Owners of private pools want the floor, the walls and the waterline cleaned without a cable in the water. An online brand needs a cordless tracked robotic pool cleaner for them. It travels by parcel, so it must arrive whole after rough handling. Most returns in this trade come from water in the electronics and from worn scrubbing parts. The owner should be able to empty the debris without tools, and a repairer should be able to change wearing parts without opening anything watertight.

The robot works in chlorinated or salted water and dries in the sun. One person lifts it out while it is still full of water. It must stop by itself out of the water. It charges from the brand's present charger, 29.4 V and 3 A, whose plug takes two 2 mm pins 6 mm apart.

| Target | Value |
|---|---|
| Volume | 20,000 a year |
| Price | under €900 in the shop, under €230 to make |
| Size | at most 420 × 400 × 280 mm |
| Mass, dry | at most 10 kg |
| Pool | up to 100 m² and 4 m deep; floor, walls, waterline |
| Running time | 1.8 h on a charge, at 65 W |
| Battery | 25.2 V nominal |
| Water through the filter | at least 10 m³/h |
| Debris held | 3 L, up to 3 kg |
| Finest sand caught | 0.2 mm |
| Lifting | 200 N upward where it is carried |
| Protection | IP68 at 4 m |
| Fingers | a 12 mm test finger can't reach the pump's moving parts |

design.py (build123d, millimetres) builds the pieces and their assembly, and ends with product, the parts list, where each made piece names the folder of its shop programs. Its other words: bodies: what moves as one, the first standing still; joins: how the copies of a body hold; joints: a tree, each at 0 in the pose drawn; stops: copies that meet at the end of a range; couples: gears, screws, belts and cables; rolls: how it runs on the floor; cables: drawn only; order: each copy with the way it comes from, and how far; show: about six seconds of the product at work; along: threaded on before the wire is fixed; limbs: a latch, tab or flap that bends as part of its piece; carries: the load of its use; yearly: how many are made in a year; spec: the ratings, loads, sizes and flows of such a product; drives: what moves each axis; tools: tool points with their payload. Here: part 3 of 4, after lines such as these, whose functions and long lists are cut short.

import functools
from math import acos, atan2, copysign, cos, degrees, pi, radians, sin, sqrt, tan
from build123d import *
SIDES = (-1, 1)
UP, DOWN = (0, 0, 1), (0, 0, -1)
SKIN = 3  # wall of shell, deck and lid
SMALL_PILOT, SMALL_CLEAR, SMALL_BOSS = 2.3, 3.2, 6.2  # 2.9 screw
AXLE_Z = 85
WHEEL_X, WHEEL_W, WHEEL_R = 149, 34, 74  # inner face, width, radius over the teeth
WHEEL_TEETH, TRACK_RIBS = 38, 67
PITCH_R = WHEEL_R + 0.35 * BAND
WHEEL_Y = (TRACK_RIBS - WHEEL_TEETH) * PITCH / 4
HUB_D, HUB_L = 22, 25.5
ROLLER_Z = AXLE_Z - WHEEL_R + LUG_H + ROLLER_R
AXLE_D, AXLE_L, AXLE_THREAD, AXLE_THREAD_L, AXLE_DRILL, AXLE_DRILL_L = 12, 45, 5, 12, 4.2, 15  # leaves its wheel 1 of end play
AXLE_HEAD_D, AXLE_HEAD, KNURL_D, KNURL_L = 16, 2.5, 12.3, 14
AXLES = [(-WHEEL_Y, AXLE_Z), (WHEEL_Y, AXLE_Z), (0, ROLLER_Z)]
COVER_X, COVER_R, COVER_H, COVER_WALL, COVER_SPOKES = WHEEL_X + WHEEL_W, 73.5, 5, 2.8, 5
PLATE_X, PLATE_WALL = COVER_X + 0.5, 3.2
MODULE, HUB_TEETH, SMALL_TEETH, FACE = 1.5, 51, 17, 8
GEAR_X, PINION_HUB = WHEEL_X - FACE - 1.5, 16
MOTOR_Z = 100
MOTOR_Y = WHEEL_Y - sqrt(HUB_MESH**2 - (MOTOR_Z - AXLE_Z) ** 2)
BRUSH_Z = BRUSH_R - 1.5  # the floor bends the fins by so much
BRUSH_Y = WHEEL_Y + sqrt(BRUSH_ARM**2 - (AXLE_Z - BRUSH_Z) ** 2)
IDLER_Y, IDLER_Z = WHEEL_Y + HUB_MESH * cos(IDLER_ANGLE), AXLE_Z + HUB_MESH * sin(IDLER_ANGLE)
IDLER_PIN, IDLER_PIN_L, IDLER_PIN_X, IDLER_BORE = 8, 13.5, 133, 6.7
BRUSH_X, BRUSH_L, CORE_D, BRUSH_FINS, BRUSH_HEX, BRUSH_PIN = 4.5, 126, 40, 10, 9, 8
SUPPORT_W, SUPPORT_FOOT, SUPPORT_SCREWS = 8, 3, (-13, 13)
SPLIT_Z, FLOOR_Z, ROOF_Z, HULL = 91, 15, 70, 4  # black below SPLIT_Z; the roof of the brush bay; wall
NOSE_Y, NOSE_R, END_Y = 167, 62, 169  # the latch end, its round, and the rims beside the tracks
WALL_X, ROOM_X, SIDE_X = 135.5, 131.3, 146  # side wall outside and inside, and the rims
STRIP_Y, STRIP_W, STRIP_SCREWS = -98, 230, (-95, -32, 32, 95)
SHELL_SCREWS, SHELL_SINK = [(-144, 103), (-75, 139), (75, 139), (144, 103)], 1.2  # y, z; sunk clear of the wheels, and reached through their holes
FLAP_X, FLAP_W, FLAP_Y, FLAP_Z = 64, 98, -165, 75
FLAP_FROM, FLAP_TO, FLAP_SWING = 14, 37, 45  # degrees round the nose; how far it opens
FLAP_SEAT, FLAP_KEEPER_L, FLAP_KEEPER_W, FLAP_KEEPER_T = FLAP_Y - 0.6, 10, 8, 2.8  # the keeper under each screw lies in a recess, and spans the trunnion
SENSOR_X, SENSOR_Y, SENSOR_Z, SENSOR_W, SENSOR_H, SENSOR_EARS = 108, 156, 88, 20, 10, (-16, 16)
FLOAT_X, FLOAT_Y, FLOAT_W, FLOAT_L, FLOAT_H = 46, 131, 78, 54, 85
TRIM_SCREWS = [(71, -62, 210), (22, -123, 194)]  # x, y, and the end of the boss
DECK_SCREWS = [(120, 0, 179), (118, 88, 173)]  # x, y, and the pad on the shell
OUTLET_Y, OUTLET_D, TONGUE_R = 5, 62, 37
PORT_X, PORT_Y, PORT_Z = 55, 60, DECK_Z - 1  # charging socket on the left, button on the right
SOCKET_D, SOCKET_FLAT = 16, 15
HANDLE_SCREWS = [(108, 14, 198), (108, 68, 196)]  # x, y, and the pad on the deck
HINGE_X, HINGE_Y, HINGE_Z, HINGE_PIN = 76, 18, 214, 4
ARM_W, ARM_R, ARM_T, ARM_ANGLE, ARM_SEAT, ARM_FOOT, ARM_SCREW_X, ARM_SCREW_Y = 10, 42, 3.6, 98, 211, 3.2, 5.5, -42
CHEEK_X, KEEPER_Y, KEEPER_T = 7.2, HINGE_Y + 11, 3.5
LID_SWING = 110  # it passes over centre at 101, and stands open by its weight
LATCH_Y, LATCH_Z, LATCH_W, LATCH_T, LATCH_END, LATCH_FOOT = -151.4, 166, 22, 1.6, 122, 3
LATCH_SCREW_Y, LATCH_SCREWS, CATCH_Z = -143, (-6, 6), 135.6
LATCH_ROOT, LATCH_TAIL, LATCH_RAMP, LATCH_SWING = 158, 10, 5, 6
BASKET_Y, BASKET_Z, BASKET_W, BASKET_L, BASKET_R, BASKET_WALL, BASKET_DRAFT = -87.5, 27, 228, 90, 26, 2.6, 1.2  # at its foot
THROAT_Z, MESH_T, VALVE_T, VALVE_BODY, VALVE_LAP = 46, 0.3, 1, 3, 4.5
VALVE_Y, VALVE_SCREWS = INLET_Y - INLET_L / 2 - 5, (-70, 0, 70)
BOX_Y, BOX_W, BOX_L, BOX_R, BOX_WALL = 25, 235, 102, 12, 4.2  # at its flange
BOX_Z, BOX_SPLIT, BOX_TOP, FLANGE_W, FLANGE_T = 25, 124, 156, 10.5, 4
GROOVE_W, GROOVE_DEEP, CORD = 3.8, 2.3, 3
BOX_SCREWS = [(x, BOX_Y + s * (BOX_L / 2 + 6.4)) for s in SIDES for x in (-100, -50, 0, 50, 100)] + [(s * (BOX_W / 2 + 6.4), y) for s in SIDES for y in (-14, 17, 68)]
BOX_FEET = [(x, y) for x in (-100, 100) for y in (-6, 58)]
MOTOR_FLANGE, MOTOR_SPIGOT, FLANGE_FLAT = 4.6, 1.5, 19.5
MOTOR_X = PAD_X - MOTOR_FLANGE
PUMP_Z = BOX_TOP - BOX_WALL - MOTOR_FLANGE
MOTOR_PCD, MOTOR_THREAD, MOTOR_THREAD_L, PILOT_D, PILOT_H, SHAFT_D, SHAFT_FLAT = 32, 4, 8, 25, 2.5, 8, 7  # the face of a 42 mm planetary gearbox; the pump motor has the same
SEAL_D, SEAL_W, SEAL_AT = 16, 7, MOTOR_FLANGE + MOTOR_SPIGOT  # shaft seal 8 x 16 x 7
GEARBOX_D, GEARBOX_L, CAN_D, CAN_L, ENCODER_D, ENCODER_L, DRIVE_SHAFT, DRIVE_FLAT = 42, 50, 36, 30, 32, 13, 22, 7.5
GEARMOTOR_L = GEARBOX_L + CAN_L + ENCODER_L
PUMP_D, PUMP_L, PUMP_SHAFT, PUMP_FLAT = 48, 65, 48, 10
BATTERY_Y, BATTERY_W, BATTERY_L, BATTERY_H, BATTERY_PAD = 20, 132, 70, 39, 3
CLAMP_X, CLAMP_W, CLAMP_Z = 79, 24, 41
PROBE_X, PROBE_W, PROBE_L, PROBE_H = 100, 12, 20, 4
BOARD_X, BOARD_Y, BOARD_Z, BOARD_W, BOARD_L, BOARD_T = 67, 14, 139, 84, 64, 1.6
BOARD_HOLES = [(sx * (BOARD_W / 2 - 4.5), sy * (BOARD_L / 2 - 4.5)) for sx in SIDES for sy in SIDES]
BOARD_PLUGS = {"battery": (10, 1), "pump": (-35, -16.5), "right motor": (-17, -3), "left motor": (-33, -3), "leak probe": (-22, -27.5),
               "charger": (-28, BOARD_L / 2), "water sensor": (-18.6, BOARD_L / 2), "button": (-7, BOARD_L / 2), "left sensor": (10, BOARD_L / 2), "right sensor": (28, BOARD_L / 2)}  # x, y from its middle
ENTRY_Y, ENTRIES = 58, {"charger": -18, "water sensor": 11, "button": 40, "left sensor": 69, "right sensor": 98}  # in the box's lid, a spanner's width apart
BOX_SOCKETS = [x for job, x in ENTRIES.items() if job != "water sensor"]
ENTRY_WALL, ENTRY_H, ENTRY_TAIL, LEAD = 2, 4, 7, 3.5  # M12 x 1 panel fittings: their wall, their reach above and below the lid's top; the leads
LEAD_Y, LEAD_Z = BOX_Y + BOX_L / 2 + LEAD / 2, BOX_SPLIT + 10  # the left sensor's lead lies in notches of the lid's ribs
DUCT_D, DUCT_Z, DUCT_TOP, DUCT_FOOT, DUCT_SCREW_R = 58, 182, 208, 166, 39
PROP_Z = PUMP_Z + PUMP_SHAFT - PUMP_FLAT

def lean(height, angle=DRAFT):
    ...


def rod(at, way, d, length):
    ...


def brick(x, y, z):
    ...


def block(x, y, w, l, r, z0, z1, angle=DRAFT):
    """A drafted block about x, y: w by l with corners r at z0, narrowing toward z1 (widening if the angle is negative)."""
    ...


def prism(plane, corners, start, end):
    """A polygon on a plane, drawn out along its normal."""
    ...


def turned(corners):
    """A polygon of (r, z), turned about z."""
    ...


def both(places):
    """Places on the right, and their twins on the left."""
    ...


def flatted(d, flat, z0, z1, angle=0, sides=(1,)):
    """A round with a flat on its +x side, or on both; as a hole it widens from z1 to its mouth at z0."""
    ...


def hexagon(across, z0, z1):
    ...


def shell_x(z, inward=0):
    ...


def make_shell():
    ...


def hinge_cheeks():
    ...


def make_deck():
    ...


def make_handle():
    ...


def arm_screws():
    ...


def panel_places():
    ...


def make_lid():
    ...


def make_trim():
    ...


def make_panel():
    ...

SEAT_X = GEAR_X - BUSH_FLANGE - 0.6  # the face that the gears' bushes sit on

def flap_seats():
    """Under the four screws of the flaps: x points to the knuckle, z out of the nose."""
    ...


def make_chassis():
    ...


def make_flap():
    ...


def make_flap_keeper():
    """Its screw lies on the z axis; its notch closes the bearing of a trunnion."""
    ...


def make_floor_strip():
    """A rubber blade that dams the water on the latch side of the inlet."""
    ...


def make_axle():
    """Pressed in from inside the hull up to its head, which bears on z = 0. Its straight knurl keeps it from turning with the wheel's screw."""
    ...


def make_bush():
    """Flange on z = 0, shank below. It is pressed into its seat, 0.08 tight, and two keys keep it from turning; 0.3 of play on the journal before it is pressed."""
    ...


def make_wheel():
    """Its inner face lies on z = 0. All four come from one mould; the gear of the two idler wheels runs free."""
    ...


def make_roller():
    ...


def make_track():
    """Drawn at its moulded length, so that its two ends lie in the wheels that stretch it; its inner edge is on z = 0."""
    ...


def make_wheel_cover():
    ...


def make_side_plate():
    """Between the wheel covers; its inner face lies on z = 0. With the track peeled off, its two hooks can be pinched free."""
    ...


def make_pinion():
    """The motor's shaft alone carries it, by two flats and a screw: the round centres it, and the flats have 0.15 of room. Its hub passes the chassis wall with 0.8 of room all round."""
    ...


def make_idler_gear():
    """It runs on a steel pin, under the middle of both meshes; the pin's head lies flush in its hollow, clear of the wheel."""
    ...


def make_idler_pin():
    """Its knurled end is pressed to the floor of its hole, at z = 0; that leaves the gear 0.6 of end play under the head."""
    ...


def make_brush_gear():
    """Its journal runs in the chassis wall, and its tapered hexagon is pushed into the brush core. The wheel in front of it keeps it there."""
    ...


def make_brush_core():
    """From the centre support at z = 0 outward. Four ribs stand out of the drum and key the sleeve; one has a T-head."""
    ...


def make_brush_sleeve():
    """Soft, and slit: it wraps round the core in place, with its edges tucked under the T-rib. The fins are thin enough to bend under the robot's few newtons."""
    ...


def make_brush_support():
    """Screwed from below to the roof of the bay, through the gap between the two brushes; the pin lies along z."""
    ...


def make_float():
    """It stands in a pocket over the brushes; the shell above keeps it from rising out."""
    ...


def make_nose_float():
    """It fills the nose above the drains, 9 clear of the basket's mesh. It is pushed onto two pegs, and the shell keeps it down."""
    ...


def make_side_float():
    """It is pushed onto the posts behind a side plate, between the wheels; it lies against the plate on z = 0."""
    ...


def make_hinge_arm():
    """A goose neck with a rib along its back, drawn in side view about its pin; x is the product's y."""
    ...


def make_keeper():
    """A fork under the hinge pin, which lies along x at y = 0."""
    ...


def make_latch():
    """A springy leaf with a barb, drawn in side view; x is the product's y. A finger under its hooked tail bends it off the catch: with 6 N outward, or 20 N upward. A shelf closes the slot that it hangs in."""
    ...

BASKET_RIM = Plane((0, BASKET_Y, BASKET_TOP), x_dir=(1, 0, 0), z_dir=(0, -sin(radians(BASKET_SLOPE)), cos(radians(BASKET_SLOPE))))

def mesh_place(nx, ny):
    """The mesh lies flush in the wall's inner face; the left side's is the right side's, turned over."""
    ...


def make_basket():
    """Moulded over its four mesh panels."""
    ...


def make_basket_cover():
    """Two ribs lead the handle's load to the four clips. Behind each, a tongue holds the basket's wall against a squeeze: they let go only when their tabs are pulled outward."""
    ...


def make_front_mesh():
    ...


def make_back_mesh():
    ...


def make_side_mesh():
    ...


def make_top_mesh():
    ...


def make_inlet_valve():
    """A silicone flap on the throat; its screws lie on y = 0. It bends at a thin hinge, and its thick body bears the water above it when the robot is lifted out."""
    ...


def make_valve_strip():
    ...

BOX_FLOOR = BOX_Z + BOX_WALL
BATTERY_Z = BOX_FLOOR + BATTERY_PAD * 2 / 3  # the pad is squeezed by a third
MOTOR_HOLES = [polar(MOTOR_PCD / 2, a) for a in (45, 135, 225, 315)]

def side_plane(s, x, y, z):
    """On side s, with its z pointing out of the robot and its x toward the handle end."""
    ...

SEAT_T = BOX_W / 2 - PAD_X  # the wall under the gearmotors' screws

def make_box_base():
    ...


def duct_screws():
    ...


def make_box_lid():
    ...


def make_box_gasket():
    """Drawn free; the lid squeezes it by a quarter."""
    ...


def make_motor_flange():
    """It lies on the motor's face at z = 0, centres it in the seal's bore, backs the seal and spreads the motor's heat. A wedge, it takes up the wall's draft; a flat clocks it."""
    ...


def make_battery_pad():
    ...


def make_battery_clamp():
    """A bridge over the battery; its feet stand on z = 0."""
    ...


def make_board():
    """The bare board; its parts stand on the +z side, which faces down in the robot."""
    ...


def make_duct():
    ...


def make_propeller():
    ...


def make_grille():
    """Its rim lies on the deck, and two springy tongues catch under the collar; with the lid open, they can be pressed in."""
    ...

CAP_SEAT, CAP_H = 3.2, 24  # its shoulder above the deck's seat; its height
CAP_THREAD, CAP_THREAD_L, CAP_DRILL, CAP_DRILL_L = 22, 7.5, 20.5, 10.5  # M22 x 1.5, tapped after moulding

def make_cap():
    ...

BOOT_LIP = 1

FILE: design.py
LAMP_RING = [(4.4, 4.6), (5, 5.8), (8, 5.4), (8.6, 4.3)]  # leaves 1 of the crown over the switch's lamp
SWITCH_Z = PORT_Z + 0.8 * BOOT_LIP


def make_boot():
    """It stands on z = 0, and the switch's bezel clamps its lip. A notch floods it, so that the water presses on the switch's plunger alone, whose spring bears that.
    Its silicone is translucent and smoke-tinted: it looks black, and the lamp shines through a ring that is thinned from inside."""
    with BuildPart() as boot:
        with BuildSketch(Plane.XZ) as side:
            with BuildLine():
                top = ThreePointArc((12.4, 5), (7.5, 6.5), (2, 7))
                Polyline(top @ 1, (0, 7), (0, 4.6), *LAMP_RING, (9.4, 4.3), (11.15, 2.6), (11.15, BOOT_LIP), (9.6, BOOT_LIP), (9.6, 0), (12.5, 0), top @ 0)
            make_face()
            fillet(side.vertices().sort_by_distance((12.4, 5, 0))[0], 1.4)
        revolve(axis=Axis.Z)
        add(brick((-1, 1), (9, 13), (0, 1.6)), mode=Mode.SUBTRACT)
    return boot.part


# ---------------------------------------------------------------- bought parts


def pan_screw(d, length, head, height, point):
    """A cross-recessed pan head on z = 0."""
    tip = [(0.1 * d, -length), (d / 2, 0.8 * d - length)] if point else [(0.38 * d, -length), (d / 2, 0.12 * d - length)]
    with BuildPart() as screw:
        add(turned([(0, -length), *tip, (d / 2, 0), (head / 2, 0), (head / 2, 0.5 * height), (0.43 * head, 0.82 * height), (0.32 * head, height), (0, height)]))
        add([block(0, 0, w * head, l * head, 0, height, 0.4 * height, 3) for w, l in ((0.52, 0.13), (0.13, 0.52))], mode=Mode.SUBTRACT)
    return screw.part


@functools.cache
def tapping_screw(d, length):
    return pan_screw(d, length, *{2.9: (5.5, 2.4), 3.5: (6.6, 2.9)}[d], True)


@functools.cache
def machine_screw(d, length):
    return pan_screw(d, length, *{3: (5.6, 2.4), 4: (8, 3.1), 5: (9.5, 3.7)}[d], False)


@functools.cache
def flange_screw(length):
    return pan_screw(2.9, length, 8, 2, True)


def washer_screw(d, length, across, t):
    """A pan head over a captive washer, which bears on z = 0; drawn as one"""
    with BuildPart() as screw:
        add([Pos(0, 0, t) * machine_screw(d, length), rod((0, 0, 0), UP, across, t)])
    return screw.part


def washer(bore, d, t):
    with BuildPart() as ring:
        with BuildSketch():
            Circle(d / 2)
            Circle(bore / 2, mode=Mode.SUBTRACT)
        extrude(amount=t)
    return ring.part


def grooved_pin(d, length):
    """Three grooves on its middle third (ISO 8742). The burrs that they raise aren't drawn"""
    with BuildPart() as pin:
        Cylinder(d / 2, length, align=(Align.CENTER, Align.CENTER, Align.MIN))
        chamfer(pin.edges().filter_by(GeomType.CIRCLE), d / 10)
        with PolarLocations(d / 2, 3):
            add(prism(Plane.XY, [(-d / 12, 0), (0.1, -d / 12), (0.1, d / 12)], length / 3, 2 * length / 3), mode=Mode.SUBTRACT)
    return pin.part


def nut(bore, across, t):
    with BuildPart() as hexagonal:
        add(hexagon(across, -t, 0))
        add(rod((0, 0, 0), DOWN, bore, t), mode=Mode.SUBTRACT)
    return hexagonal.part


def motor_face():
    """The pilot of a motor's face, and its holes."""
    return rod((0, 0, 0), UP, PILOT_D, PILOT_H), [rod((0, 0, 4), DOWN, SHAFT_D + 0.1, 24), *(rod((x, y, 0), DOWN, MOTOR_THREAD, MOTOR_THREAD_L) for x, y in MOTOR_HOLES)]


def make_gearmotor():
    """Planetary gearbox, motor can and encoder, from the face at z = 0 down"""
    (pilot, holes), r, can, cap = motor_face(), GEARBOX_D / 2, CAN_D / 2, ENCODER_D / 2
    with BuildPart() as motor:
        add(turned([(0, 0), (r - 0.4, 0), (r, -0.4), (r, -GEARBOX_L), (can, -GEARBOX_L), (can, 1 - GEARBOX_L - CAN_L), (cap, -GEARBOX_L - CAN_L), (cap, -GEARMOTOR_L), (0, -GEARMOTOR_L)]))
        add([pilot, brick((-cap - 2, 4 - cap), (-7.5, 7.5), (2.5 - GEARMOTOR_L, 7.5 - GEARMOTOR_L))])  # and the six-way socket
        add(holes, mode=Mode.SUBTRACT)
    return motor.part


def make_pump_motor():
    r, (pilot, holes) = PUMP_D / 2, motor_face()
    with BuildPart() as motor:
        add(turned([(0, 0), (r - 1, 0), (r, -1), (r, 2 - PUMP_L), (r - 2, -PUMP_L), (8, -PUMP_L), (8, -PUMP_L - 2), (0, -PUMP_L - 2)]))
        add([pilot, brick((r - 2, r + 4), (-5, 5), (4 - PUMP_L, 10 - PUMP_L))])  # and the two-way socket
        add(holes, mode=Mode.SUBTRACT)
    return motor.part


def motor_shaft(length, flat, sides=(1,)):
    """To order: a ground land for the seal, then one or two short flats, and M3 in its end."""
    with BuildPart() as shaft:
        add([rod((0, 0, -20), UP, SHAFT_D, length - flat + 20), flatted(SHAFT_D, SHAFT_FLAT, length - flat, length, sides=sides)])
        chamfer(shaft.edges().group_by(Axis.Z)[-1], 0.5)
        add(rod((0, 0, length), DOWN, 3, 9), mode=Mode.SUBTRACT)
    return shaft.part


def make_seal():
    """Twin lips; the open side, with the spring, faces the water at +z. Its rubber jacket is 0.25 over its bore."""
    r, out = SHAFT_D / 2, SEAL_D / 2 + 0.125
    with BuildPart() as seal:
        add(turned([(r + 1, 0), (out - 0.3, 0), (out, 0.6), (out, SEAL_W), (out - 1, SEAL_W), (out - 1, 2), (r + 1.6, 2), (r + 2.2, 5), (r + 1.4, 6.4), (r, 5), (r + 0.8, 2), (r, 0.8), (r, 0.4)]))
    return seal.part


def make_battery():
    with BuildPart() as pack:
        Box(BATTERY_W, BATTERY_L, BATTERY_H, align=(Align.CENTER, Align.CENTER, Align.MIN))
        fillet(pack.edges().filter_by(Axis.Y), 8)
    return pack.part


def make_desiccant():
    with BuildPart() as bag:
        Box(20, 44, 10, align=(Align.CENTER, Align.CENTER, Align.MIN))
        fillet(bag.edges().filter_by(Axis.Y), 3)
    return bag.part


def entry_body():
    """The threaded shank and hexagon of a panel fitting; its sealing washer lies on z = 0."""
    return [rod((0, 0, -ENTRY_TAIL), UP, 12, ENTRY_TAIL + 2), hexagon(15, 1, ENTRY_H)]


def make_box_socket():
    """M8 outside. Its potted pigtail ends in a JST housing, which passes the hole and the nut."""
    with BuildPart() as socket:
        add([*entry_body(), rod((0, 0, ENTRY_H), UP, 8, STUB_L)])
    return socket.part


def make_water_sensor():
    """An optical level switch: its prism tells water from air."""
    with BuildPart() as sensor:
        add([*entry_body(), turned([(0, ENTRY_H), (4.5, ENTRY_H), (4.5, ENTRY_H + 4), (0.5, ENTRY_H + 8), (0, ENTRY_H + 8)])])
    return sensor.part


def make_leak_probe():
    """Two electrodes stand out of its end, 0.5 over the floor."""
    with BuildPart() as probe:
        Box(PROBE_W, PROBE_L, PROBE_H, align=(Align.CENTER, Align.CENTER, Align.MIN))
        add([rod((s * 3, PROBE_L / 2, 1), (0, 1, 0), 1, 5) for s in SIDES])
    return probe.part


SOCKET_L, SWITCH_L, STUB_L, PLUG_DROP, PLUG_REACH = 16, 24, 7, 12.5, 16  # each ends in a stub for an M8 plug, whose lead leaves sideways


def make_socket():
    """Two plated pins in a well; M22 x 1.5 above its flange, M16 x 1 with a flat below."""
    with BuildPart() as socket:
        add(turned([(0, -SOCKET_L - STUB_L), (4, -SOCKET_L - STUB_L), (4, -SOCKET_L), (6, -SOCKET_L), (6, -11), (8, -11), (8, 0), (12.4, 0), (12.4, 2), (CAP_THREAD / 2, 2), (CAP_THREAD / 2, 9), (9, 10.5), (9, 14.5), (7, 14.5), (7, 4), (0, 4)]))
        add([*(rod((s * 3, 0, 4), UP, 2, 9) for s in SIDES), brick((-1, 1), (5.6, 7.5), (4, 14.5))])
        add(brick((SOCKET_FLAT - SOCKET_D / 2, SOCKET_D), (-8, 8), (-11, 0)), mode=Mode.SUBTRACT)
    return socket.part


def make_switch():
    with BuildPart() as switch:
        add(turned([(0, -SWITCH_L - STUB_L), (4, -SWITCH_L - STUB_L), (4, -SWITCH_L), (8, -SWITCH_L), (8.5, -16), (9.5, -16), (9.5, 0), (11, 0), (11, 1.2), (10.2, 1.6), (8, 1.6), (8, 3.4), (0, 3.4)]))
    return switch.part


def make_plug():
    """An angled M8 plug; its coupling nut ends at z = 0, and its lead leaves along +y."""
    with BuildPart() as angled:
        add([turned([(4, 0), (5.5, 0), (5.5, -8), (5, -8), (5, -17), (0, -17), (0, 1 - STUB_L), (4, 1 - STUB_L)]), rod((0, 0, -PLUG_DROP), (0, 1, 0), 7, PLUG_REACH)])
    return angled.part


def make_o_ring():
    with BuildPart() as ring:
        Torus(CAP_THREAD / 2 + 0.75, 0.75)
    return ring.part


def make_sensor():
    """A potted infrared module with two ears; it looks along +y."""
    low, nose = SPLIT_Z - SENSOR_Z, END_Y - SENSOR_Y - 0.6
    with BuildPart() as sensor:
        add([brick((-20, 20), (-6, 6), (0, low)), brick((-SENSOR_W / 2, SENSOR_W / 2), (-6, 6), (low, low + SENSOR_H)), brick((-SENSOR_W / 2, SENSOR_W / 2), (6, nose), (low + 0.2, low + SENSOR_H))])
        add([*(rod((x, 0, 0), UP, SMALL_CLEAR, low) for x in SENSOR_EARS), *(rod((s * 4.5, nose, low + SENSOR_H / 2), (0, -1, 0), 5.5, 1) for s in SIDES)], mode=Mode.SUBTRACT)
    return sensor.part


# ---------------------------------------------------------------- places


def side(s, x, y, z, angle=0):
    return side_plane(s, x, y, z).location * Rot(0, 0, s * angle)


def facing(at, way):
    return Plane(at, z_dir=way).location


def meshed(angle, teeth, centre, other):
    """The angle at which a small gear about other stands in mesh with a gear about centre."""
    line = degrees(atan2(other[1] - centre[1], other[0] - centre[0]))
    return line + 180 + 180 / SMALL_TEETH + (line - angle) * teeth / SMALL_TEETH


WHEEL_ANGLES = {-WHEEL_Y: 90, WHEEL_Y: 90 + 180 / WHEEL_TEETH}  # their teeth stand between the track's lugs
PINION_ANGLE = meshed(WHEEL_ANGLES[WHEEL_Y], HUB_TEETH, (WHEEL_Y, AXLE_Z), (MOTOR_Y, MOTOR_Z))
IDLER_TURN = meshed(WHEEL_ANGLES[WHEEL_Y], HUB_TEETH, (WHEEL_Y, AXLE_Z), (IDLER_Y, IDLER_Z))
BRUSH_ANGLE = meshed(IDLER_TURN, SMALL_TEETH, (IDLER_Y, IDLER_Z), (BRUSH_Y, BRUSH_Z)) - 8 * 360 / SMALL_TEETH
MOTOR_FACES = [side(-1, MOTOR_X, MOTOR_Y, MOTOR_Z, -90), side(1, MOTOR_X, MOTOR_Y, MOTOR_Z, -90), Pos(0, OUTLET_Y, PUMP_Z)]  # the gearmotors' sockets look up
PLUGS = [(-PORT_X, PORT_Y, PORT_Z - SOCKET_L - 1), (PORT_X, PORT_Y, SWITCH_Z - SWITCH_L - 1)]
BOX_PLUG_Z = BOX_TOP + ENTRY_H + 1
AXLE_SEATS = [(ROOM_X + lean(z - FLOOR_Z - AXLE_HEAD_D / 2, 0.55), y, z) for y, z in AXLES]
KEEPER_Z = HINGE_Z - HINGE_PIN / 2 - 0.1

if __name__ == "__main__":
    wheel, cover, roller, axle, bush, track, plate = make_wheel(), make_wheel_cover(), make_roller(), make_axle(), make_bush(), make_track(), make_side_plate()
    pinion, idler, brush_gear, core, sleeve, flap, foam = make_pinion(), make_idler_gear(), make_brush_gear(), make_brush_core(), make_brush_sleeve(), make_flap(), make_float()
    side_float, angled_plug, box_socket, idler_pin, flap_keeper = make_side_float(), make_plug(), make_box_socket(), make_idler_pin(), make_flap_keeper()
    arm, keeper, side_mesh, motor_flange, gearmotor, seal, sensor = make_hinge_arm(), make_keeper(), make_side_mesh(), make_motor_flange(), make_gearmotor(), make_seal(), make_sensor()
    drive_shaft, hinge_pin, entry_nut, entry_washer = motor_shaft(DRIVE_SHAFT, DRIVE_FLAT, SIDES), grooved_pin(HINGE_PIN, 20), nut(12, 17, 4), washer(12, 15, 1.25)
    wheel_screw, small, large, m3 = washer_screw(AXLE_THREAD, 10, 15, 1), tapping_screw(2.9, 9.5), tapping_screw(3.5, 13), machine_screw(3, 10)
    assembly = Compound(children=[
        Pos() * make_chassis(),  # Chassis-1
        Pos() * make_shell(),  # Shell-1
        Pos() * make_deck(),  # Deck-1
        Pos() * make_handle(),  # Handle-1
        Pos() * make_lid(),  # Lid-1
        Pos() * make_trim(),  # Trim-1
        Pos() * make_panel(),  # Centre panel-1
        Pos(0, OUTLET_Y, 0) * make_grille(),  # Grille-1
        Pos(-PORT_X, PORT_Y, PORT_Z) * make_cap(),  # Charging cap-1
        Pos(-PORT_X, PORT_Y, PORT_Z + 2.6) * make_o_ring(),  # Cap O-ring-1
        Pos(-PORT_X, PORT_Y, PORT_Z) * make_socket(),  # Charging socket-1
        Pos(-PORT_X, PORT_Y, PORT_Z - SKIN) * nut(16, 20, 4),  # Socket nut-1
        Pos(PORT_X, PORT_Y, PORT_Z) * make_boot(),  # Button boot-1
        Pos(PORT_X, PORT_Y, SWITCH_Z) * make_switch(),  # Power switch-1
        Pos(PORT_X, PORT_Y, PORT_Z - SKIN) * nut(19, 22, 3),  # Switch nut-1
        *[place * angled_plug for place in (*(Pos(at) for at in PLUGS), *(Pos(x, ENTRY_Y, BOX_PLUG_Z) * Rot(0, 180, 0) for x in BOX_SOCKETS))],  # Cable plug
        *[side(s, WHEEL_X, 0, AXLE_Z) * track for s in SIDES],  # Track
        *[side(s, WHEEL_X, y, AXLE_Z, a) * wheel for s in SIDES for y, a in WHEEL_ANGLES.items()],  # Wheel
        *[side(s, COVER_X, y, AXLE_Z, a - 90) * cover for s in SIDES for y, a in WHEEL_ANGLES.items()],  # Wheel cover

        *[side(s, WHEEL_X, 0, ROLLER_Z) * roller for s in SIDES],  # Roller
        *[side(s, PLATE_X, 0, AXLE_Z) * plate for s in SIDES],  # Side plate
        *[side(s, PLATE_X, 0, AXLE_Z, 90 - s * 90) * side_float for s in SIDES],  # Side float
        *[side(s, *at) * axle for s in SIDES for at in AXLE_SEATS],  # Axle
        *[side(s, x, y, z, WHEEL_ANGLES.get(y, 0)) * Rot(turn, 0, 0) * bush for s in SIDES for y, z in AXLES for x, turn in ((WHEEL_X, 180), (WHEEL_X + HUB_L, 0))],  # Wheel bush
        *[side(s, SEAT_X, BRUSH_Y, BRUSH_Z) * bush for s in SIDES],  # Gear bush
        *[side(s, x + AXLE_L, y, z) * wheel_screw for s in SIDES for x, y, z in AXLE_SEATS],  # Wheel screw
        *[side(s, GEAR_X, MOTOR_Y, MOTOR_Z, PINION_ANGLE) * pinion for s in SIDES],  # Pinion
        *[side(s, MOTOR_X + DRIVE_SHAFT + 3, MOTOR_Y, MOTOR_Z) * m3 for s in SIDES],  # Pinion screw
        *[side(s, GEAR_X, IDLER_Y, IDLER_Z, IDLER_TURN) * idler for s in SIDES],  # Idler gear
        *[side(s, IDLER_PIN_X, IDLER_Y, IDLER_Z) * idler_pin for s in SIDES],  # Idler pin
        *[side(s, GEAR_X, BRUSH_Y, BRUSH_Z, BRUSH_ANGLE) * brush_gear for s in SIDES],  # Brush gear
        *[side(s, BRUSH_X, BRUSH_Y, BRUSH_Z, BRUSH_ANGLE) * core for s in SIDES],  # Brush core
        *[side(s, BRUSH_X, BRUSH_Y, BRUSH_Z, BRUSH_ANGLE) * sleeve for s in SIDES],  # Brush sleeve
        side(1, 0, BRUSH_Y, BRUSH_Z) * make_brush_support(),  # Brush support-1
        side(1, -20, BRUSH_Y, BRUSH_Z) * grooved_pin(BRUSH_PIN, 40),  # Brush pin-1
        *[facing((0, BRUSH_Y + y, ROOF_Z - SUPPORT_FOOT), DOWN) * large for y in SUPPORT_SCREWS],  # Support screw
        *[Pos(s * FLAP_X, 0, 0) * flap for s in SIDES],  # Drain flap
        *[seat * flap_keeper for seat in flap_seats()],  # Flap keeper
        *[seat * Pos(0, 0, FLAP_KEEPER_T) * small for seat in flap_seats()],  # Flap screw
        Pos(0, STRIP_Y, FLOOR_Z) * make_floor_strip(),  # Floor strip-1
        *[facing((x, STRIP_Y, FLOOR_Z - 2), DOWN) * flange_screw(9.5) for x in STRIP_SCREWS],  # Strip screw
        *[Pos(s * FLOAT_X, FLOAT_Y, ROOF_Z + HULL) * foam for s in SIDES],  # Float
        *[Pos(s * SENSOR_X, SENSOR_Y, SENSOR_Z) * sensor for s in SIDES],  # Infrared sensor
        *[Pos(s * SENSOR_X + x, SENSOR_Y, SPLIT_Z) * small for s in SIDES for x in SENSOR_EARS],  # Sensor screw
        Pos() * make_nose_float(),  # Nose float-1
        Pos() * make_box_base(),  # Box base-1
        Pos() * make_box_lid(),  # Box lid-1
        Pos(0, 0, BOX_SPLIT - GROOVE_DEEP) * make_box_gasket(),  # Box gasket-1
        *[Pos(x, y, BOX_SPLIT + FLANGE_T) * large for x, y in BOX_SCREWS],  # Box screw
        *[facing((x, y, FLOOR_Z), DOWN) * large for x, y in BOX_FEET],  # Foot screw
        *[place * gearmotor for place in MOTOR_FACES[:2]],  # Gearmotor
        *[side(s, MOTOR_X, MOTOR_Y, MOTOR_Z, PINION_ANGLE) * drive_shaft for s in SIDES],  # Gearmotor shaft
        MOTOR_FACES[2] * make_pump_motor(),  # Pump motor-1
        MOTOR_FACES[2] * motor_shaft(PUMP_SHAFT, PUMP_FLAT),  # Pump shaft-1
        *[place * motor_flange for place in MOTOR_FACES],  # Motor flange
        *[place * Pos(0, 0, SEAL_AT) * seal for place in MOTOR_FACES],  # Shaft seal
        *[place * Pos(x, y, MOTOR_FLANGE + wall) * machine_screw(MOTOR_THREAD, 16) for place, wall in zip(MOTOR_FACES, (SEAT_T, SEAT_T, BOX_WALL)) for x, y in MOTOR_HOLES],  # Motor screw
        Pos(0, OUTLET_Y, PROP_Z) * make_propeller(),  # Propeller-1
        Pos(0, OUTLET_Y, PROP_Z + PUMP_FLAT + 3) * m3,  # Propeller screw-1
        Pos(0, OUTLET_Y, 0) * make_duct(),  # Duct-1
        *[Pos(x, y, DUCT_FOOT + 2.6) * large for x, y in duct_screws()],  # Duct screw
        Pos(0, BATTERY_Y, BOX_FLOOR) * make_battery_pad(),  # Battery pad-1
        Pos(0, BATTERY_Y, BATTERY_Z) * make_battery(),  # Battery-1
        Pos(0, BATTERY_Y, CLAMP_Z) * make_battery_clamp(),  # Battery clamp-1
        *[Pos(s * CLAMP_X, BATTERY_Y, CLAMP_Z + 2.6) * large for s in SIDES],  # Clamp screw
        Pos(-98, BOX_Y, BOX_FLOOR) * make_desiccant(),  # Desiccant bag-1
        Pos(PROBE_X, BOX_Y, BOX_FLOOR) * make_leak_probe(),  # Leak probe-1
        Pos(BOARD_X, BOARD_Y, BOARD_Z) * Rot(180, 0, 0) * make_board(),  # Main board-1
        *[facing((BOARD_X + x, BOARD_Y + y, BOARD_Z - BOARD_T), DOWN) * small for x, y in BOARD_HOLES],  # Board screw
        *[Pos(x, ENTRY_Y, BOX_TOP) * Rot(0, 0, 30) * box_socket for x in BOX_SOCKETS],  # Box socket
        *[Pos(x, ENTRY_Y, BOX_TOP) * entry_washer for x in BOX_SOCKETS],  # Box socket washer
        *[Pos(x, ENTRY_Y, BOX_TOP - ENTRY_WALL) * Rot(0, 0, 30) * entry_nut for x in BOX_SOCKETS],  # Box socket nut
        Pos(ENTRIES["water sensor"], ENTRY_Y, BOX_TOP) * Rot(0, 0, 30) * make_water_sensor(),  # Water sensor-1
        Pos(ENTRIES["water sensor"], ENTRY_Y, BOX_TOP) * entry_washer,  # Water sensor washer-1
        Pos(ENTRIES["water sensor"], ENTRY_Y, BOX_TOP - ENTRY_WALL) * Rot(0, 0, 30) * entry_nut,  # Water sensor nut-1
        Pos() * make_basket(),  # Basket-1
        Pos() * make_basket_cover(),  # Basket cover-1
        mesh_place(0, -1) * make_front_mesh(),  # Front mesh-1
        mesh_place(0, 1) * make_back_mesh(),  # Back mesh-1
        *[mesh_place(s, 0) * side_mesh for s in (1, -1)],  # Side mesh
        BASKET_RIM * make_top_mesh(),  # Top mesh-1
        Pos(0, VALVE_Y, THROAT_Z) * make_inlet_valve(),  # Inlet flap-1
        Pos(0, VALVE_Y, THROAT_Z + VALVE_T) * make_valve_strip(),  # Clamp strip-1
        *[Pos(x, VALVE_Y, THROAT_Z + VALVE_T + 2.4) * small for x in VALVE_SCREWS],  # Inlet screw
        *[side(1, s * HINGE_X, HINGE_Y, HINGE_Z) * arm for s in SIDES],  # Hinge arm
        *[side(1, s * HINGE_X - 10, HINGE_Y, HINGE_Z) * hinge_pin for s in SIDES],  # Hinge pin
        *[Pos(s * HINGE_X, HINGE_Y, KEEPER_Z) * keeper for s in SIDES],  # Keeper
        *[facing((x, KEEPER_Y, KEEPER_Z - KEEPER_T), DOWN) * small for x in hinge_cheeks()],  # Keeper screw
        *[facing((x, ARM_SCREW_Y, ARM_SEAT - ARM_FOOT), DOWN) * small for x in arm_screws()],  # Arm screw
        Plane.YZ * make_latch(),  # Latch-1
        *[facing((x, LATCH_SCREW_Y, LATCH_Z - LATCH_FOOT), DOWN) * small for x in LATCH_SCREWS],  # Latch screw
        *[facing((x, y, z - 2.2), DOWN) * small for x, y, z in both(TRIM_SCREWS)],  # Trim screw
        *[facing((x, y, z - 9.2), DOWN) * small for x, y, z in panel_places()],  # Panel screw
        *[facing((x, y, z - SKIN), DOWN) * large for x, y, z in both(HANDLE_SCREWS)],  # Handle screw
        *[facing((x, y, z - SKIN), DOWN) * large for x, y, z in both(DECK_SCREWS)],  # Deck screw
        *[side(s, shell_x(z) - SHELL_SINK, y, z) * tapping_screw(3.5, 9.5) for s in SIDES for y, z in SHELL_SCREWS],  # Shell screw
    ])


# ---------------------------------------------------------------- the product


def these(name, *numbers):
    return [f"{name}-{n}" for n in numbers]


def every(name, count):
    return these(name, *range(1, count + 1))


def made(folder, material, finish, **more):
    return {"folder": folder, "material": material, "finish": finish, **more}


def stainless(name, **more):
    return {"bought": name, "material": "stainless steel 316", "finish": "stainless steel", **more}


def thread(male, d, pitch, z0, z1, x=0, y=0):
    return {"male": male, "d": d, "pitch": pitch, "from": [x, y, z0], "to": [x, y, z1]}


def put(copies, way=UP, travel=60, **more):
    return {"put": [copies] if isinstance(copies, str) else copies, "from": list(way), "travel": travel, **more}


def wheel_bushes(n, k):
    """Side n (1 left, 2 right), axle k (1 idler wheel, 2 drive wheel, 3 roller)."""
    return these("Wheel bush", 6 * n + 2 * k - 7, 6 * n + 2 * k - 6)


SILVER, BLACK, BLUE, WHITE = "#c4c7cc paint", "#18181b plastic", "#0b9be0 plastic", "#ecebe4 plastic"
GEARMOTOR = "planetary gear motor 42 mm, 24 V 10 W, 71:1, 70 rpm, 0.7 N m, Hall encoder"
PUMP_MOTOR = "brushed DC motor 48 mm, 24 V 45 W, 2800 rpm, 0.12 N m, two ball bearings"
BOX_SOCKET = "M8 panel socket, 4 pins, 30 V 4 A, M12 x 1 body, potted pigtail, IP68 to 5 m"
WATER_SENSOR = "optical liquid level switch M12 x 1, 3.3 V 3 mA, polysulphone, IP68"
SOCKET = "charging socket, 2 pins, 30 V 4 A, potted, IP68 to 5 m, flatted shank, M8 connector at its back"
SWITCH = "latching push switch 19 mm, 12 N to press, 36 V 2 A, gold contacts, red and green LED ring, potted, IP68 to 5 m, M8 connector at its back"
FACE_THREADS = [thread(False, MOTOR_THREAD, 0.7, 0, -MOTOR_THREAD_L, x, y) for x, y in MOTOR_HOLES]
HANDS = (("left", -1, 1), ("right", 1, 2))
LEFT, RIGHT, FRONT, BACK = (-1, 0, 0), (1, 0, 0), (0, -1, 0), (0, 1, 0)

pieces = {
    "Chassis": made("chassis", "PC-ABS", BLACK),
    "Shell": made("shell", "ABS", SILVER),
    "Deck": made("deck", "ABS", SILVER),
    "Handle": made("handle", "PC-ABS", BLACK),
    "Lid": made("lid", "ABS", SILVER),
    "Trim": made("trim", "ABS", BLUE),
    "Centre panel": made("panel", "ABS", SILVER),
    "Grille": made("grille", "ABS", BLUE),
    "Charging cap": made("cap", "copolyester", "clear", threads=[thread(False, CAP_THREAD, 1.5, CAP_SEAT, CAP_SEAT + CAP_THREAD_L)]),
    "Button boot": made("boot", "silicone", "#2c2e33 rubber"),
    "Track": made("track", "rubber EPDM", "#66696f rubber"),
    "Wheel": made("wheel", "acetal (POM)", BLACK),
    "Wheel cover": made("wheel_cover", "ABS", BLACK),
    "Roller": made("roller", "acetal (POM)", BLACK),
    "Side plate": made("side_plate", "ABS", BLACK),
    "Axle": made("axle", "stainless steel 316", "stainless steel", threads=[thread(False, AXLE_THREAD, 0.8, AXLE_L, AXLE_L - AXLE_THREAD_L)]),
    "Wheel bush": made("bush", "acetal (POM)", WHITE),
    "Gear bush": made("bush", "acetal (POM)", WHITE),
    "Pinion": made("pinion", "PBT-GF30", WHITE),
    "Idler gear": made("idler_gear", "acetal (POM)", WHITE),
    "Idler pin": made("idler_pin", "stainless steel 316", "stainless steel"),
    "Brush gear": made("brush_gear", "PBT-GF30", WHITE),
    "Brush core": made("brush_core", "ABS", BLACK),
    "Brush sleeve": made("brush_sleeve", "rubber EPDM", "#26282c rubber"),
    "Brush support": made("brush_support", "acetal (POM)", BLACK),
    "Drain flap": made("flap", "acetal (POM)", "#24262b plastic"),
    "Flap keeper": made("flap_keeper", "acetal (POM)", BLACK),
    "Floor strip": made("floor_strip", "rubber EPDM", "black rubber"),
    "Float": made("float", "foam", "white foam"),
    "Nose float": made("nose_float", "foam", "white foam"),
    "Side float": made("side_float", "foam", "black foam"),
    "Box base": made("box_base", "PBT-GF30 V0", BLACK),
    "Box lid": made("box_lid", "PBT-GF30 V0", BLACK),
    "Box gasket": made("box_gasket", "silicone", "#b5482f rubber"),
    "Motor flange": made("motor_flange", "aluminium A380", "aluminium"),
    "Propeller": made("propeller", "PP-GF30", BLACK),
    "Duct": made("duct", "ABS", BLUE),
    "Battery pad": made("battery_pad", "foam", "black foam"),
    "Battery clamp": made("battery_clamp", "ABS", BLACK),
    "Main board": made("board", "FR4", "green"),
    "Basket": made("basket", "PP", WHITE),
    "Basket cover": made("basket_cover", "PP", WHITE),
    "Front mesh": made("front_mesh", "PET", "#c9cdd0 plastic", flexible=True),
    "Back mesh": made("back_mesh", "PET", "#c9cdd0 plastic", flexible=True),
    "Side mesh": made("side_mesh", "PET", "#c9cdd0 plastic", flexible=True),
    "Top mesh": made("top_mesh", "PP", "#c9cdd0 plastic", flexible=True),
    "Inlet flap": made("inlet_valve", "silicone", "#9aa0a6 rubber"),
    "Clamp strip": made("valve_strip", "PP", WHITE),
    "Hinge arm": made("hinge_arm", "acetal (POM)", BLACK),
    "Keeper": made("keeper", "acetal (POM)", BLACK),
    "Latch": made("latch", "acetal (POM)", "#c4c7cc plastic"),
    "Gearmotor": {"bought": GEARMOTOR, "material": "steel and zinc", "finish": "steel", "grams": 500, "threads": FACE_THREADS},
    "Gearmotor shaft": stainless(GEARMOTOR, grams=14, threads=[thread(False, 3, 0.5, DRIVE_SHAFT, DRIVE_SHAFT - 9)]),
    "Pump motor": {"bought": PUMP_MOTOR, "material": "zinc steel", "finish": "steel", "grams": 540, "threads": FACE_THREADS},
    "Pump shaft": stainless(PUMP_MOTOR, grams=25, threads=[thread(False, 3, 0.5, PUMP_SHAFT, PUMP_SHAFT - 9)]),
    "Shaft seal": {"bought": "rotary shaft seal 8 x 16 x 7, twin lip, for 1 bar, NBR, stainless spring", "material": "rubber NBR", "finish": "black rubber", "grams": 2},
    "Battery": {"bought": "lithium-ion battery pack 7S2P 18650, 25.2 V 6.4 Ah, with protection board and thermistor", "material": "lithium-ion cells", "finish": "#2456b0 plastic", "grams": 760},
    "Desiccant bag": {"bought": "silica gel bag 10 g, self-adhesive", "material": "paper", "finish": "#c9a46c paper", "grams": 10},
    "Leak probe": {"bought": "water leak probe, two stainless electrodes, self-adhesive", "material": "ABS", "finish": WHITE, "grams": 2},
    "Box socket": {"bought": BOX_SOCKET, "material": "PBT-GF30", "finish": BLACK, "grams": 6, "threads": [thread(True, 12, 1, 0, -ENTRY_TAIL), thread(True, 8, 1, ENTRY_H, ENTRY_H + STUB_L)]},
    "Water sensor": {"bought": WATER_SENSOR, "material": "PPSU", "finish": "#c9a24a plastic", "grams": 4, "threads": [thread(True, 12, 1, 0, -ENTRY_TAIL)]},
    **{f"{job} washer": {"bought": unit, "material": "rubber EPDM", "finish": "black rubber", "grams": 0.1} for job, unit in (("Box socket", BOX_SOCKET), ("Water sensor", WATER_SENSOR))},
    **{f"{job} nut": {"bought": unit, "material": "PA6", "finish": BLACK, "grams": 1, "threads": [thread(False, 12, 1, 0, -4)]} for job, unit in (("Box socket", BOX_SOCKET), ("Water sensor", WATER_SENSOR))},
    "Charging socket": {"bought": SOCKET, "material": "PBT-GF30", "finish": "#e6e2c8 plastic", "grams": 12, "threads": [thread(True, CAP_THREAD, 1.5, 2, 9), thread(True, 16, 1, 0, -11), thread(True, 8, 1, -SOCKET_L, -SOCKET_L - STUB_L)]},
    "Socket nut": {"bought": SOCKET, "material": "PBT-GF30", "finish": BLACK, "grams": 1, "threads": [thread(False, 16, 1, 0, -4)]},
    "Cap O-ring": {"bought": "ORING 22x1.5", "material": "rubber EPDM", "finish": "black rubber"},
    "Power switch": stainless(SWITCH, grams=22, threads=[thread(True, 19, 1, 0, -16), thread(True, 8, 1, -SWITCH_L, -SWITCH_L - STUB_L)]),
    "Switch nut": stainless(SWITCH, grams=3, threads=[thread(False, 19, 1, 0, -3)]),
    "Cable plug": {"bought": "angled M8 plug, keyed, 30 V 4 A, moulded on its lead, IP68", "material": "TPU", "finish": BLACK, "grams": 5, "threads": [thread(False, 8, 1, 0, 1 - STUB_L)]},
    "Infrared sensor": {"bought": "infrared distance sensor, 3.3 V 20 mA, potted, IP68", "material": "PC", "finish": "#2a1216 plastic", "grams": 8},
    "Hinge pin": stainless("grooved pin ISO8742 4 x 20, stainless A4", grams=1.9),
    "Brush pin": stainless("grooved pin ISO8742 8 x 40, stainless A4", grams=15),
    "Wheel screw": stainless("pan head screw ISO7045 M5 x 10 with captive washer 15 x 1 and locking patch, stainless A4", grams=4, threads=[thread(True, AXLE_THREAD, 0.8, 0, -9)]),
    **{f"{job} screw": stainless("pan head screw ISO7045 M3 x 10 with locking patch, stainless A4", grams=0.8, threads=[thread(True, 3, 0.5, 0, -10)]) for job in ("Pinion", "Propeller")},
    # The O-ring lies in a groove under the head, and isn't drawn
    "Motor screw": stainless("sealing screw ISO7045 M4 x 16 with O-ring under its head and locking patch, stainless A4", grams=2.2, threads=[thread(True, MOTOR_THREAD, 0.7, 0, -16)]),
    **{f"{job} screw": stainless("TAPPING 2.9x9.5") for job in ("Flap", "Sensor", "Board", "Inlet", "Keeper", "Arm", "Latch", "Trim", "Panel")},
    "Shell screw": stainless("TAPPING 3.5x9.5"),
    **{f"{job} screw": stainless("TAPPING 3.5x13") for job in ("Support", "Box", "Duct", "Clamp", "Handle", "Deck", "Foot")},
    "Strip screw": stainless("flange-head tapping screw 2.9 x 9.5, stainless A4", grams=0.9, threads=[thread(True, 2.9, -1.3, 0, -9.5)]),
}

bodies = {
    "chassis": ["Chassis-1"],
    "pump": ["Pump shaft-1", "Propeller-1", "Propeller screw-1"],
    "lid": ["Lid-1", "Trim-1", "Centre panel-1", "Latch-1", *every("Hinge arm", 2), *every("Hinge pin", 2), *every("Arm screw", 4), *every("Latch screw", 2), *every("Trim screw", 4), *every("Panel screw", 4)],
    "basket": ["Basket-1", "Basket cover-1", "Front mesh-1", "Back mesh-1", *every("Side mesh", 2), "Top mesh-1", "Inlet flap-1", "Clamp strip-1", *every("Inlet screw", 3)],
}
joints = [
    {"name": "pump", "type": "hinge", "on": "chassis", "moves": "pump", "at": [0, OUTLET_Y, PUMP_Z], "axis": [0, 0, 1]},
    {"name": "lid", "type": "hinge", "on": "chassis", "moves": "lid", "at": [0, HINGE_Y, HINGE_Z], "axis": [-1, 0, 0], "range": [0, LID_SWING], "after": {"latch": LATCH_SWING}, "holds_by": "hand"},
    {"name": "basket", "type": "slide", "on": "chassis", "moves": "basket", "at": [0, BASKET_Y, BASKET_Z], "axis": [0, 0, 1], "range": [0, 130], "after": {"latch": LATCH_SWING, "lid": LID_SWING}, "comes_out": True, "holds_by": "hand"},
]
joins = [
    ["Grille-1", "Deck-1", "snap"], ["Brush pin-1", "Brush support-1", "press"], ["Desiccant bag-1", "Box base-1", "glue"], ["Battery pad-1", "Box base-1", "glue"],
    ["Basket cover-1", "Basket-1", "snap"], ["Top mesh-1", "Basket cover-1", "weld"], ["Shaft seal-3", "Box lid-1", "press"],
    ["Leak probe-1", "Box base-1", "glue"], ["Nose float-1", "Chassis-1", "press"], *[[f"Axle-{k}", "Chassis-1", "press"] for k in range(1, 7)],
    *[[panel, "Basket-1", "overmould"] for panel in ("Front mesh-1", "Back mesh-1", *every("Side mesh", 2))],
]
couples, drives = [], [{"joint": "pump", "by": ["Pump motor-1", "Pump shaft-1"], "rated": 0.12, "peak": 0.22, "speed": 2800 * 6}]
RATIO = HUB_TEETH / SMALL_TEETH
for hand, s, n in HANDS:
    front, rear = f"Wheel-{2 * n - 1}", f"Wheel-{2 * n}"
    turning = {
        "track": ((WHEEL_Y, AXLE_Z), [rear, f"Wheel cover-{2 * n}", *wheel_bushes(n, 2)]),
        "idler wheel": ((-WHEEL_Y, AXLE_Z), [front, f"Wheel cover-{2 * n - 1}", *wheel_bushes(n, 1)]),
        "roller": ((0, ROLLER_Z), [f"Roller-{n}", *wheel_bushes(n, 3)]),
        "pinion": ((MOTOR_Y, MOTOR_Z), [f"Pinion-{n}", f"Gearmotor shaft-{n}", f"Pinion screw-{n}"]),
        "idler gear": ((IDLER_Y, IDLER_Z), [f"Idler gear-{n}"]),
        "brush": ((BRUSH_Y, BRUSH_Z), [f"Brush gear-{n}", f"Brush core-{n}", f"Brush sleeve-{n}"]),
    }
    for job, (at, copies) in turning.items():
        bodies[f"{hand} {job}"] = copies
        joints.append({"name": f"{hand} {job}", "type": "hinge", "on": "chassis", "moves": f"{hand} {job}", "at": [s * WHEEL_X, *at], "axis": [-1, 0, 0]})
    bodies[f"{hand} flap"] = [f"Drain flap-{n}"]
    joints.append({"name": f"{hand} flap", "type": "hinge", "on": "chassis", "moves": f"{hand} flap", "at": [s * FLAP_X, FLAP_Y, FLAP_Z], "axis": [-1, 0, 0], "range": [0, FLAP_SWING], "holds_by": "load"})
    couples += [
        {"follows": f"{hand} pinion", "drive": f"{hand} track", "ratio": -RATIO, "between": [f"Pinion-{n}", rear]},
        {"follows": f"{hand} idler gear", "drive": f"{hand} track", "ratio": -RATIO, "between": [f"Idler gear-{n}", rear]},
        {"follows": f"{hand} brush", "drive": f"{hand} idler gear", "ratio": -1, "between": [f"Brush gear-{n}", f"Idler gear-{n}"]},
        {"follows": f"{hand} idler wheel", "drive": f"{hand} track", "between": [front, rear], "belt": f"Track-{n}"},
        {"follows": f"{hand} roller", "drive": f"{hand} track", "between": [f"Roller-{n}", rear], "belt": f"Track-{n}"},
    ]
    drives.append({"joint": f"{hand} track", "by": [f"Gearmotor-{n}", f"Gearmotor shaft-{n}"], "rated": 1.9, "peak": 3.8, "speed": 140})
    joins += [[f"Wheel cover-{k}", f"Wheel-{k}", "snap"] for k in (2 * n - 1, 2 * n)]
    joins += [[f"Side plate-{n}", "Chassis-1", "snap"], [f"Shaft seal-{n}", "Box base-1", "press"], [f"Brush sleeve-{n}", f"Brush core-{n}", "press"], [f"Brush gear-{n}", f"Brush core-{n}", "press"],
              [f"Hinge pin-{n}", f"Hinge arm-{n}", "press"], [f"Float-{n}", "Chassis-1", "press"], [f"Side float-{n}", f"Side plate-{n}", "press"], [f"Idler pin-{n}", "Chassis-1", "press"],
              [f"Gear bush-{n}", "Chassis-1", "press"]]
    joins += [[bush, hub_of, "press"] for k, hub_of in enumerate((front, rear, f"Roller-{n}"), 1) for bush in wheel_bushes(n, k)]

# The order of assembly
order = [put("Chassis-1")]
box = [put("Box base-1"), put(["Battery pad-1", "Desiccant bag-1", "Leak probe-1"], travel=110), put("Battery-1", travel=110), put("Battery clamp-1", travel=110), put(every("Clamp screw", 2), travel=110)]
brushes = [put("Brush support-1"), put("Brush pin-1", RIGHT)]
top = [put("Deck-1"), put("Handle-1"), put(every("Handle screw", 4), DOWN, 100), {"group": "button", "steps": [put("Power switch-1"), put("Button boot-1")]},
       put("@button"), put("Charging socket-1"), put(["Socket nut-1", "Switch nut-1"], DOWN, 130), put(every("Cable plug", 2), DOWN, 130)]
gears, wheels = [], []
for hand, s, n in HANDS:
    out, inward, axles = (s, 0, 0), (-s, 0, 0), (3 * n - 2, 3 * n - 1, 3 * n)
    order += [put(these("Axle", *axles), inward, 50), put(f"Gear bush-{n}", out, 30)]
    box += [
        {"group": f"{hand} motor", "steps": [put([f"Gearmotor-{n}", f"Gearmotor shaft-{n}"]), put(f"Motor flange-{n}", out, 30)]},
        {"put": [f"@{hand} motor"], "path": [[-s * 19, 0, 0], [0, 0, 60]]},
        put(these("Motor screw", *range(4 * n - 3, 4 * n + 1)), out, 25), put(f"Shaft seal-{n}", out, 25),
    ]
    brushes += [{"group": f"{hand} brush", "steps": [put(f"Brush core-{n}"), put(f"Brush sleeve-{n}", out, 130)]}, put(f"@{hand} brush", out, 30)]
    top += [{"group": f"{hand} arm", "steps": [put(f"Hinge arm-{n}"), put(f"Hinge pin-{n}", out, 25)]}, put(f"@{hand} arm", DOWN, 130), {"put": [f"Keeper-{n}"], "path": [[0, 10, 0], [0, 0, -130]]}]
    gears += [put([f"Pinion-{n}", f"Brush gear-{n}"], out), put(f"Pinion screw-{n}", out),
              {"group": f"{hand} idler", "steps": [put(f"Idler gear-{n}"), put(f"Idler pin-{n}", out, 25)]}, put(f"@{hand} idler", out)]
    wheels.append(put(these("Shell screw", *range(4 * n - 3, 4 * n + 1)), out))
    for k, hub_of in ((1, f"Wheel-{2 * n - 1}"), (2, f"Wheel-{2 * n}"), (3, f"Roller-{n}")):
        inner, outer = wheel_bushes(n, k)
        wheels += [{"group": hub_of.lower(), "steps": [put(hub_of), put(inner, inward, 25), put(outer, out, 25)]}, put(f"@{hub_of.lower()}", out)]
    wheels += [put(these("Wheel screw", *axles), out), put(f"Track-{n}", out), put(these("Wheel cover", 2 * n - 1, 2 * n), out),
               {"group": f"{hand} plate", "steps": [put(f"Side plate-{n}"), put(f"Side float-{n}", inward, 60)]}, put(f"@{hand} plate", out, 70)]
box += [
    put("Box gasket-1"),
    {"group": "box lid", "steps": [
        put("Box lid-1"), put("Main board-1", DOWN), put(every("Board screw", 4), DOWN), put("Motor flange-3", DOWN), put(["Pump motor-1", "Pump shaft-1"], DOWN, 90), put(these("Motor screw", 9, 10, 11, 12)), put("Shaft seal-3"),
        put([*every("Box socket washer", 4), "Water sensor washer-1"]), put([*every("Box socket", 4), "Water sensor-1"]), put([*every("Box socket nut", 4), "Water sensor nut-1"], DOWN)]},
    put("@box lid", travel=80), put(every("Box screw", len(BOX_SCREWS))), put("Propeller-1"), put("Propeller screw-1"), put("Duct-1"), put(every("Duct screw", 3)),
]
top += [
    put(every("Keeper screw", 4), DOWN, 130),
    {"group": "lid", "steps": [put("Lid-1"), put(["Trim-1", "Centre panel-1"]), put([*every("Trim screw", 4), *every("Panel screw", 4)], DOWN, 120), put("Latch-1", DOWN), put(every("Latch screw", 2), DOWN, 70)]},
    put("@lid", travel=130), put(every("Arm screw", 4), DOWN, 130),
]
order += [
    put("Floor strip-1", DOWN), put(every("Strip screw", 4), DOWN), put(every("Drain flap", 2), FRONT), put(every("Flap keeper", 4), FRONT), put(every("Flap screw", 4), FRONT),
    {"group": "brushes", "steps": brushes}, put("@brushes", DOWN, 80), put(every("Support screw", 2), DOWN),
    {"group": "box", "steps": box}, put("@box", travel=170), put(every("Foot screw", 4), DOWN), *gears,
    put([*every("Float", 2), "Nose float-1", *every("Infrared sensor", 2)], travel=120), put(every("Sensor screw", 4), travel=120), put(these("Cable plug", 5, 6)),
    {"group": "basket", "steps": [
        put("Basket-1"), put(["Front mesh-1", "Back mesh-1", *every("Side mesh", 2)], travel=160), put("Inlet flap-1", travel=160), put("Clamp strip-1", travel=160), put(every("Inlet screw", 3), travel=160),
        {"group": "basket cover", "steps": [put("Basket cover-1"), put("Top mesh-1", DOWN)]}, put("@basket cover")]},
    put("@basket", travel=170),
    {"group": "top", "steps": [{"group": "deck", "steps": top}, put("@deck"), put("Shell-1", DOWN, 130), put(every("Deck screw", 4), DOWN, 100)]},
    put(these("Cable plug", 3, 4)),  # the lower ends of the deck's two leads, while the top is held above
    put("@top", travel=140), *wheels, put(["Grille-1", "Cap O-ring-1"]), put("Charging cap-1"),
]


def lead(d, *points, finish="black rubber"):
    return {"d": d, "finish": finish, "through": [["chassis", list(at), list(way)] for at, way in points]}


def plug(job, height):
    """The mouth of a socket on the board, so far under it."""
    x, y = BOARD_PLUGS[job]
    return BOARD_X + x, BOARD_Y + y, BOARD_Z - BOARD_T - height


def pigtail(job, *through):
    """From a fitting in the box's lid to the board."""
    return lead(LEAD, ((ENTRIES[job], ENTRY_Y, BOX_TOP - ENTRY_TAIL), DOWN), *through, (plug(job, 2.6), FRONT))


def into_box(job):
    return (ENTRIES[job], ENTRY_Y + PLUG_REACH, BOX_PLUG_Z + PLUG_DROP), FRONT


def from_plug(k):
    x, y, z = PLUGS[k]
    return (x, y + PLUG_REACH, z - PLUG_DROP), BACK


# Supply and wiring; no cable crosses a joint.
#   Battery, 25.2 V 6.4 Ah (29.4 V full): plus, minus and thermistor, 0.75 mm2, to J1; fuse F1, 7 A.
#   Charger, 29.4 V 3 A: an M8 lead, 2 x 0.5 mm2, from the charging socket to box socket 1 and J2; then charge switch Q2, diode D1 and the fuse. The charger wakes the controller,
#     which locks the drives, and closes Q2 only while the pack is between 0 and 45 C and the leak probe is dry.
#   Button: an M8 lead, 4 x 0.25 mm2, to box socket 2 and J3. It works load switch Q1, and so cuts the 25.2 V rail of all drives (2.6 A rated, 5.1 A peak). Its lamp shows the state.
#   3.3 V, 1 A: step-down converter U1, for controller, encoders and sensors. The controller holds it on, and lets it go when the run is over.
#   Pump motor, 1.8 A, limited to 3.5 A: bridge U4, which reports the current and loses 0.9 W; J4, 2 x 0.5 mm2.
#   Left and right gearmotor, 0.4 A, limited to 0.78 A: bridges U5 and U6, J5 and J6, 6 x 0.2 mm2 for motor and Hall encoder. They have no brake. R26 keeps U6 off while the controller starts.
#   Left and right infrared sensor, 20 mA: their own M8 leads, 3 x 0.14 mm2, to box sockets 3 and 4, J7 and J8.
#   Water sensor, 3 mA: 3 x 0.14 mm2 to J9; no drive runs while it is dry. Leak probe, on the box's floor 2 under the pack: 2 x 0.14 mm2 to J10.
#   The loops in the leads let the top be lifted, and the box's lid be raised and turned over, to reach the plugs.
ENCODER_X, ENCODER_Z, SENSOR_BACK = MOTOR_X - GEARMOTOR_L + 5, MOTOR_Z + ENCODER_D / 2 + 2, (SENSOR_Y - 6, SPLIT_Z + SENSOR_H / 2)
cables = [
    lead(4, ((BATTERY_W / 2, 44, 56), RIGHT), ((90, 46, 52), RIGHT), ((103, 32, 52), FRONT), ((103, 5, 56), FRONT), ((100, -12, 78), UP), ((87, 2, 102), (-0.6, 0.7, 0.6)), (plug("battery", 11), UP)),
    lead(LEAD, ((PUMP_D / 2 + 4, OUTLET_Y, PUMP_Z - PUMP_L + 7), RIGHT), ((40, -2, 102), (0, -0.3, 1)), (plug("pump", 11), UP)),
    lead(LEAD, ((-ENCODER_X, MOTOR_Y, ENCODER_Z), UP), ((-34, 46, 132), LEFT), ((-62, 48, 134), LEFT), ((-75, 35, 134), FRONT), ((-62, 22, 134), RIGHT), ((0, 34, 135), RIGHT),
         ((26, 25, 128), (1, -0.4, -0.3)), ((48, 19, 119), (0.8, -0.1, -0.6)), ((58, 18, 104), DOWN), ((46, 17, 92), (-1, -0.2, 0)), ((34, 12, 104), UP), (plug("left motor", 6), UP)),
    lead(LEAD, ((ENCODER_X, MOTOR_Y, ENCODER_Z), UP), ((31, 37, 129), (0.9, -0.45, 0)), ((60, 18, 120), (0.6, -0.6, -0.5)), ((72, 0, 100), DOWN), ((61, 5.5, 88), (-1, 0.5, 0)), ((50, 11, 100), UP), (plug("right motor", 6), UP)),
    lead(2, ((PROBE_X, BOX_Y - PROBE_L / 2, BOX_FLOOR + 2), FRONT), ((90, -4, 42), UP), ((86, -12, 72), (-0.6, 0, 0.8)), ((56, -13, 84), LEFT), (plug("leak probe", 6), UP)),
    pigtail("charger", ((-6, 62, 137), RIGHT), ((24, 60, 134), RIGHT)), pigtail("water sensor", ((24, 66, 138), RIGHT)), pigtail("button"), pigtail("left sensor"), pigtail("right sensor"),
    lead(LEAD, from_plug(0), ((-70, 88, 193), LEFT), ((-84, 74, 192), FRONT), ((-84, 58, 188), FRONT), ((-66, 44, 176), RIGHT), ((-44, 62, 170), BACK), ((-42, 84, 170), BACK), ((-30, 96, 172), RIGHT), into_box("charger")),
    lead(LEAD, from_plug(1), ((40, 90, 188), LEFT), ((0, 90, 192), LEFT), ((-13, 78, 196), FRONT), ((2, 66, 196), RIGHT), ((16, 80, 182), (0, 1, -0.7)), ((28, 96, 174), RIGHT), into_box("button")),
    lead(LEAD, ((-SENSOR_X, *SENSOR_BACK), FRONT), ((-SENSOR_X, 122, 112), (0, -1, 0.9)), ((-102, 95, 133), (0.3, -1, 0.2)), ((-82, LEAD_Y + 0.1, LEAD_Z + 0.1), RIGHT), ((34, LEAD_Y + 0.1, LEAD_Z + 0.1), RIGHT),
         ((ENTRIES["left sensor"], 98, 160), UP), into_box("left sensor")),
    lead(LEAD, ((SENSOR_X, *SENSOR_BACK), FRONT), ((SENSOR_X, 116, 120), (-0.2, -1, 1)), ((ENTRIES["right sensor"], 98, 158), (0, -0.3, 1)), into_box("right sensor")),
    lead(1.2, ((2.3 - PORT_X, PORT_Y, PORT_Z + CAP_H + 1.3), RIGHT), ((24 - PORT_X, PORT_Y + 4, PORT_Z + 14), DOWN), ((14.6 - PORT_X, PORT_Y + 2, PORT_Z + 2.2), LEFT), finish="clear"),  # the cap's tether
]
TRAVEL = 400
TRACK_TURN = round(degrees(TRAVEL / PITCH_R))
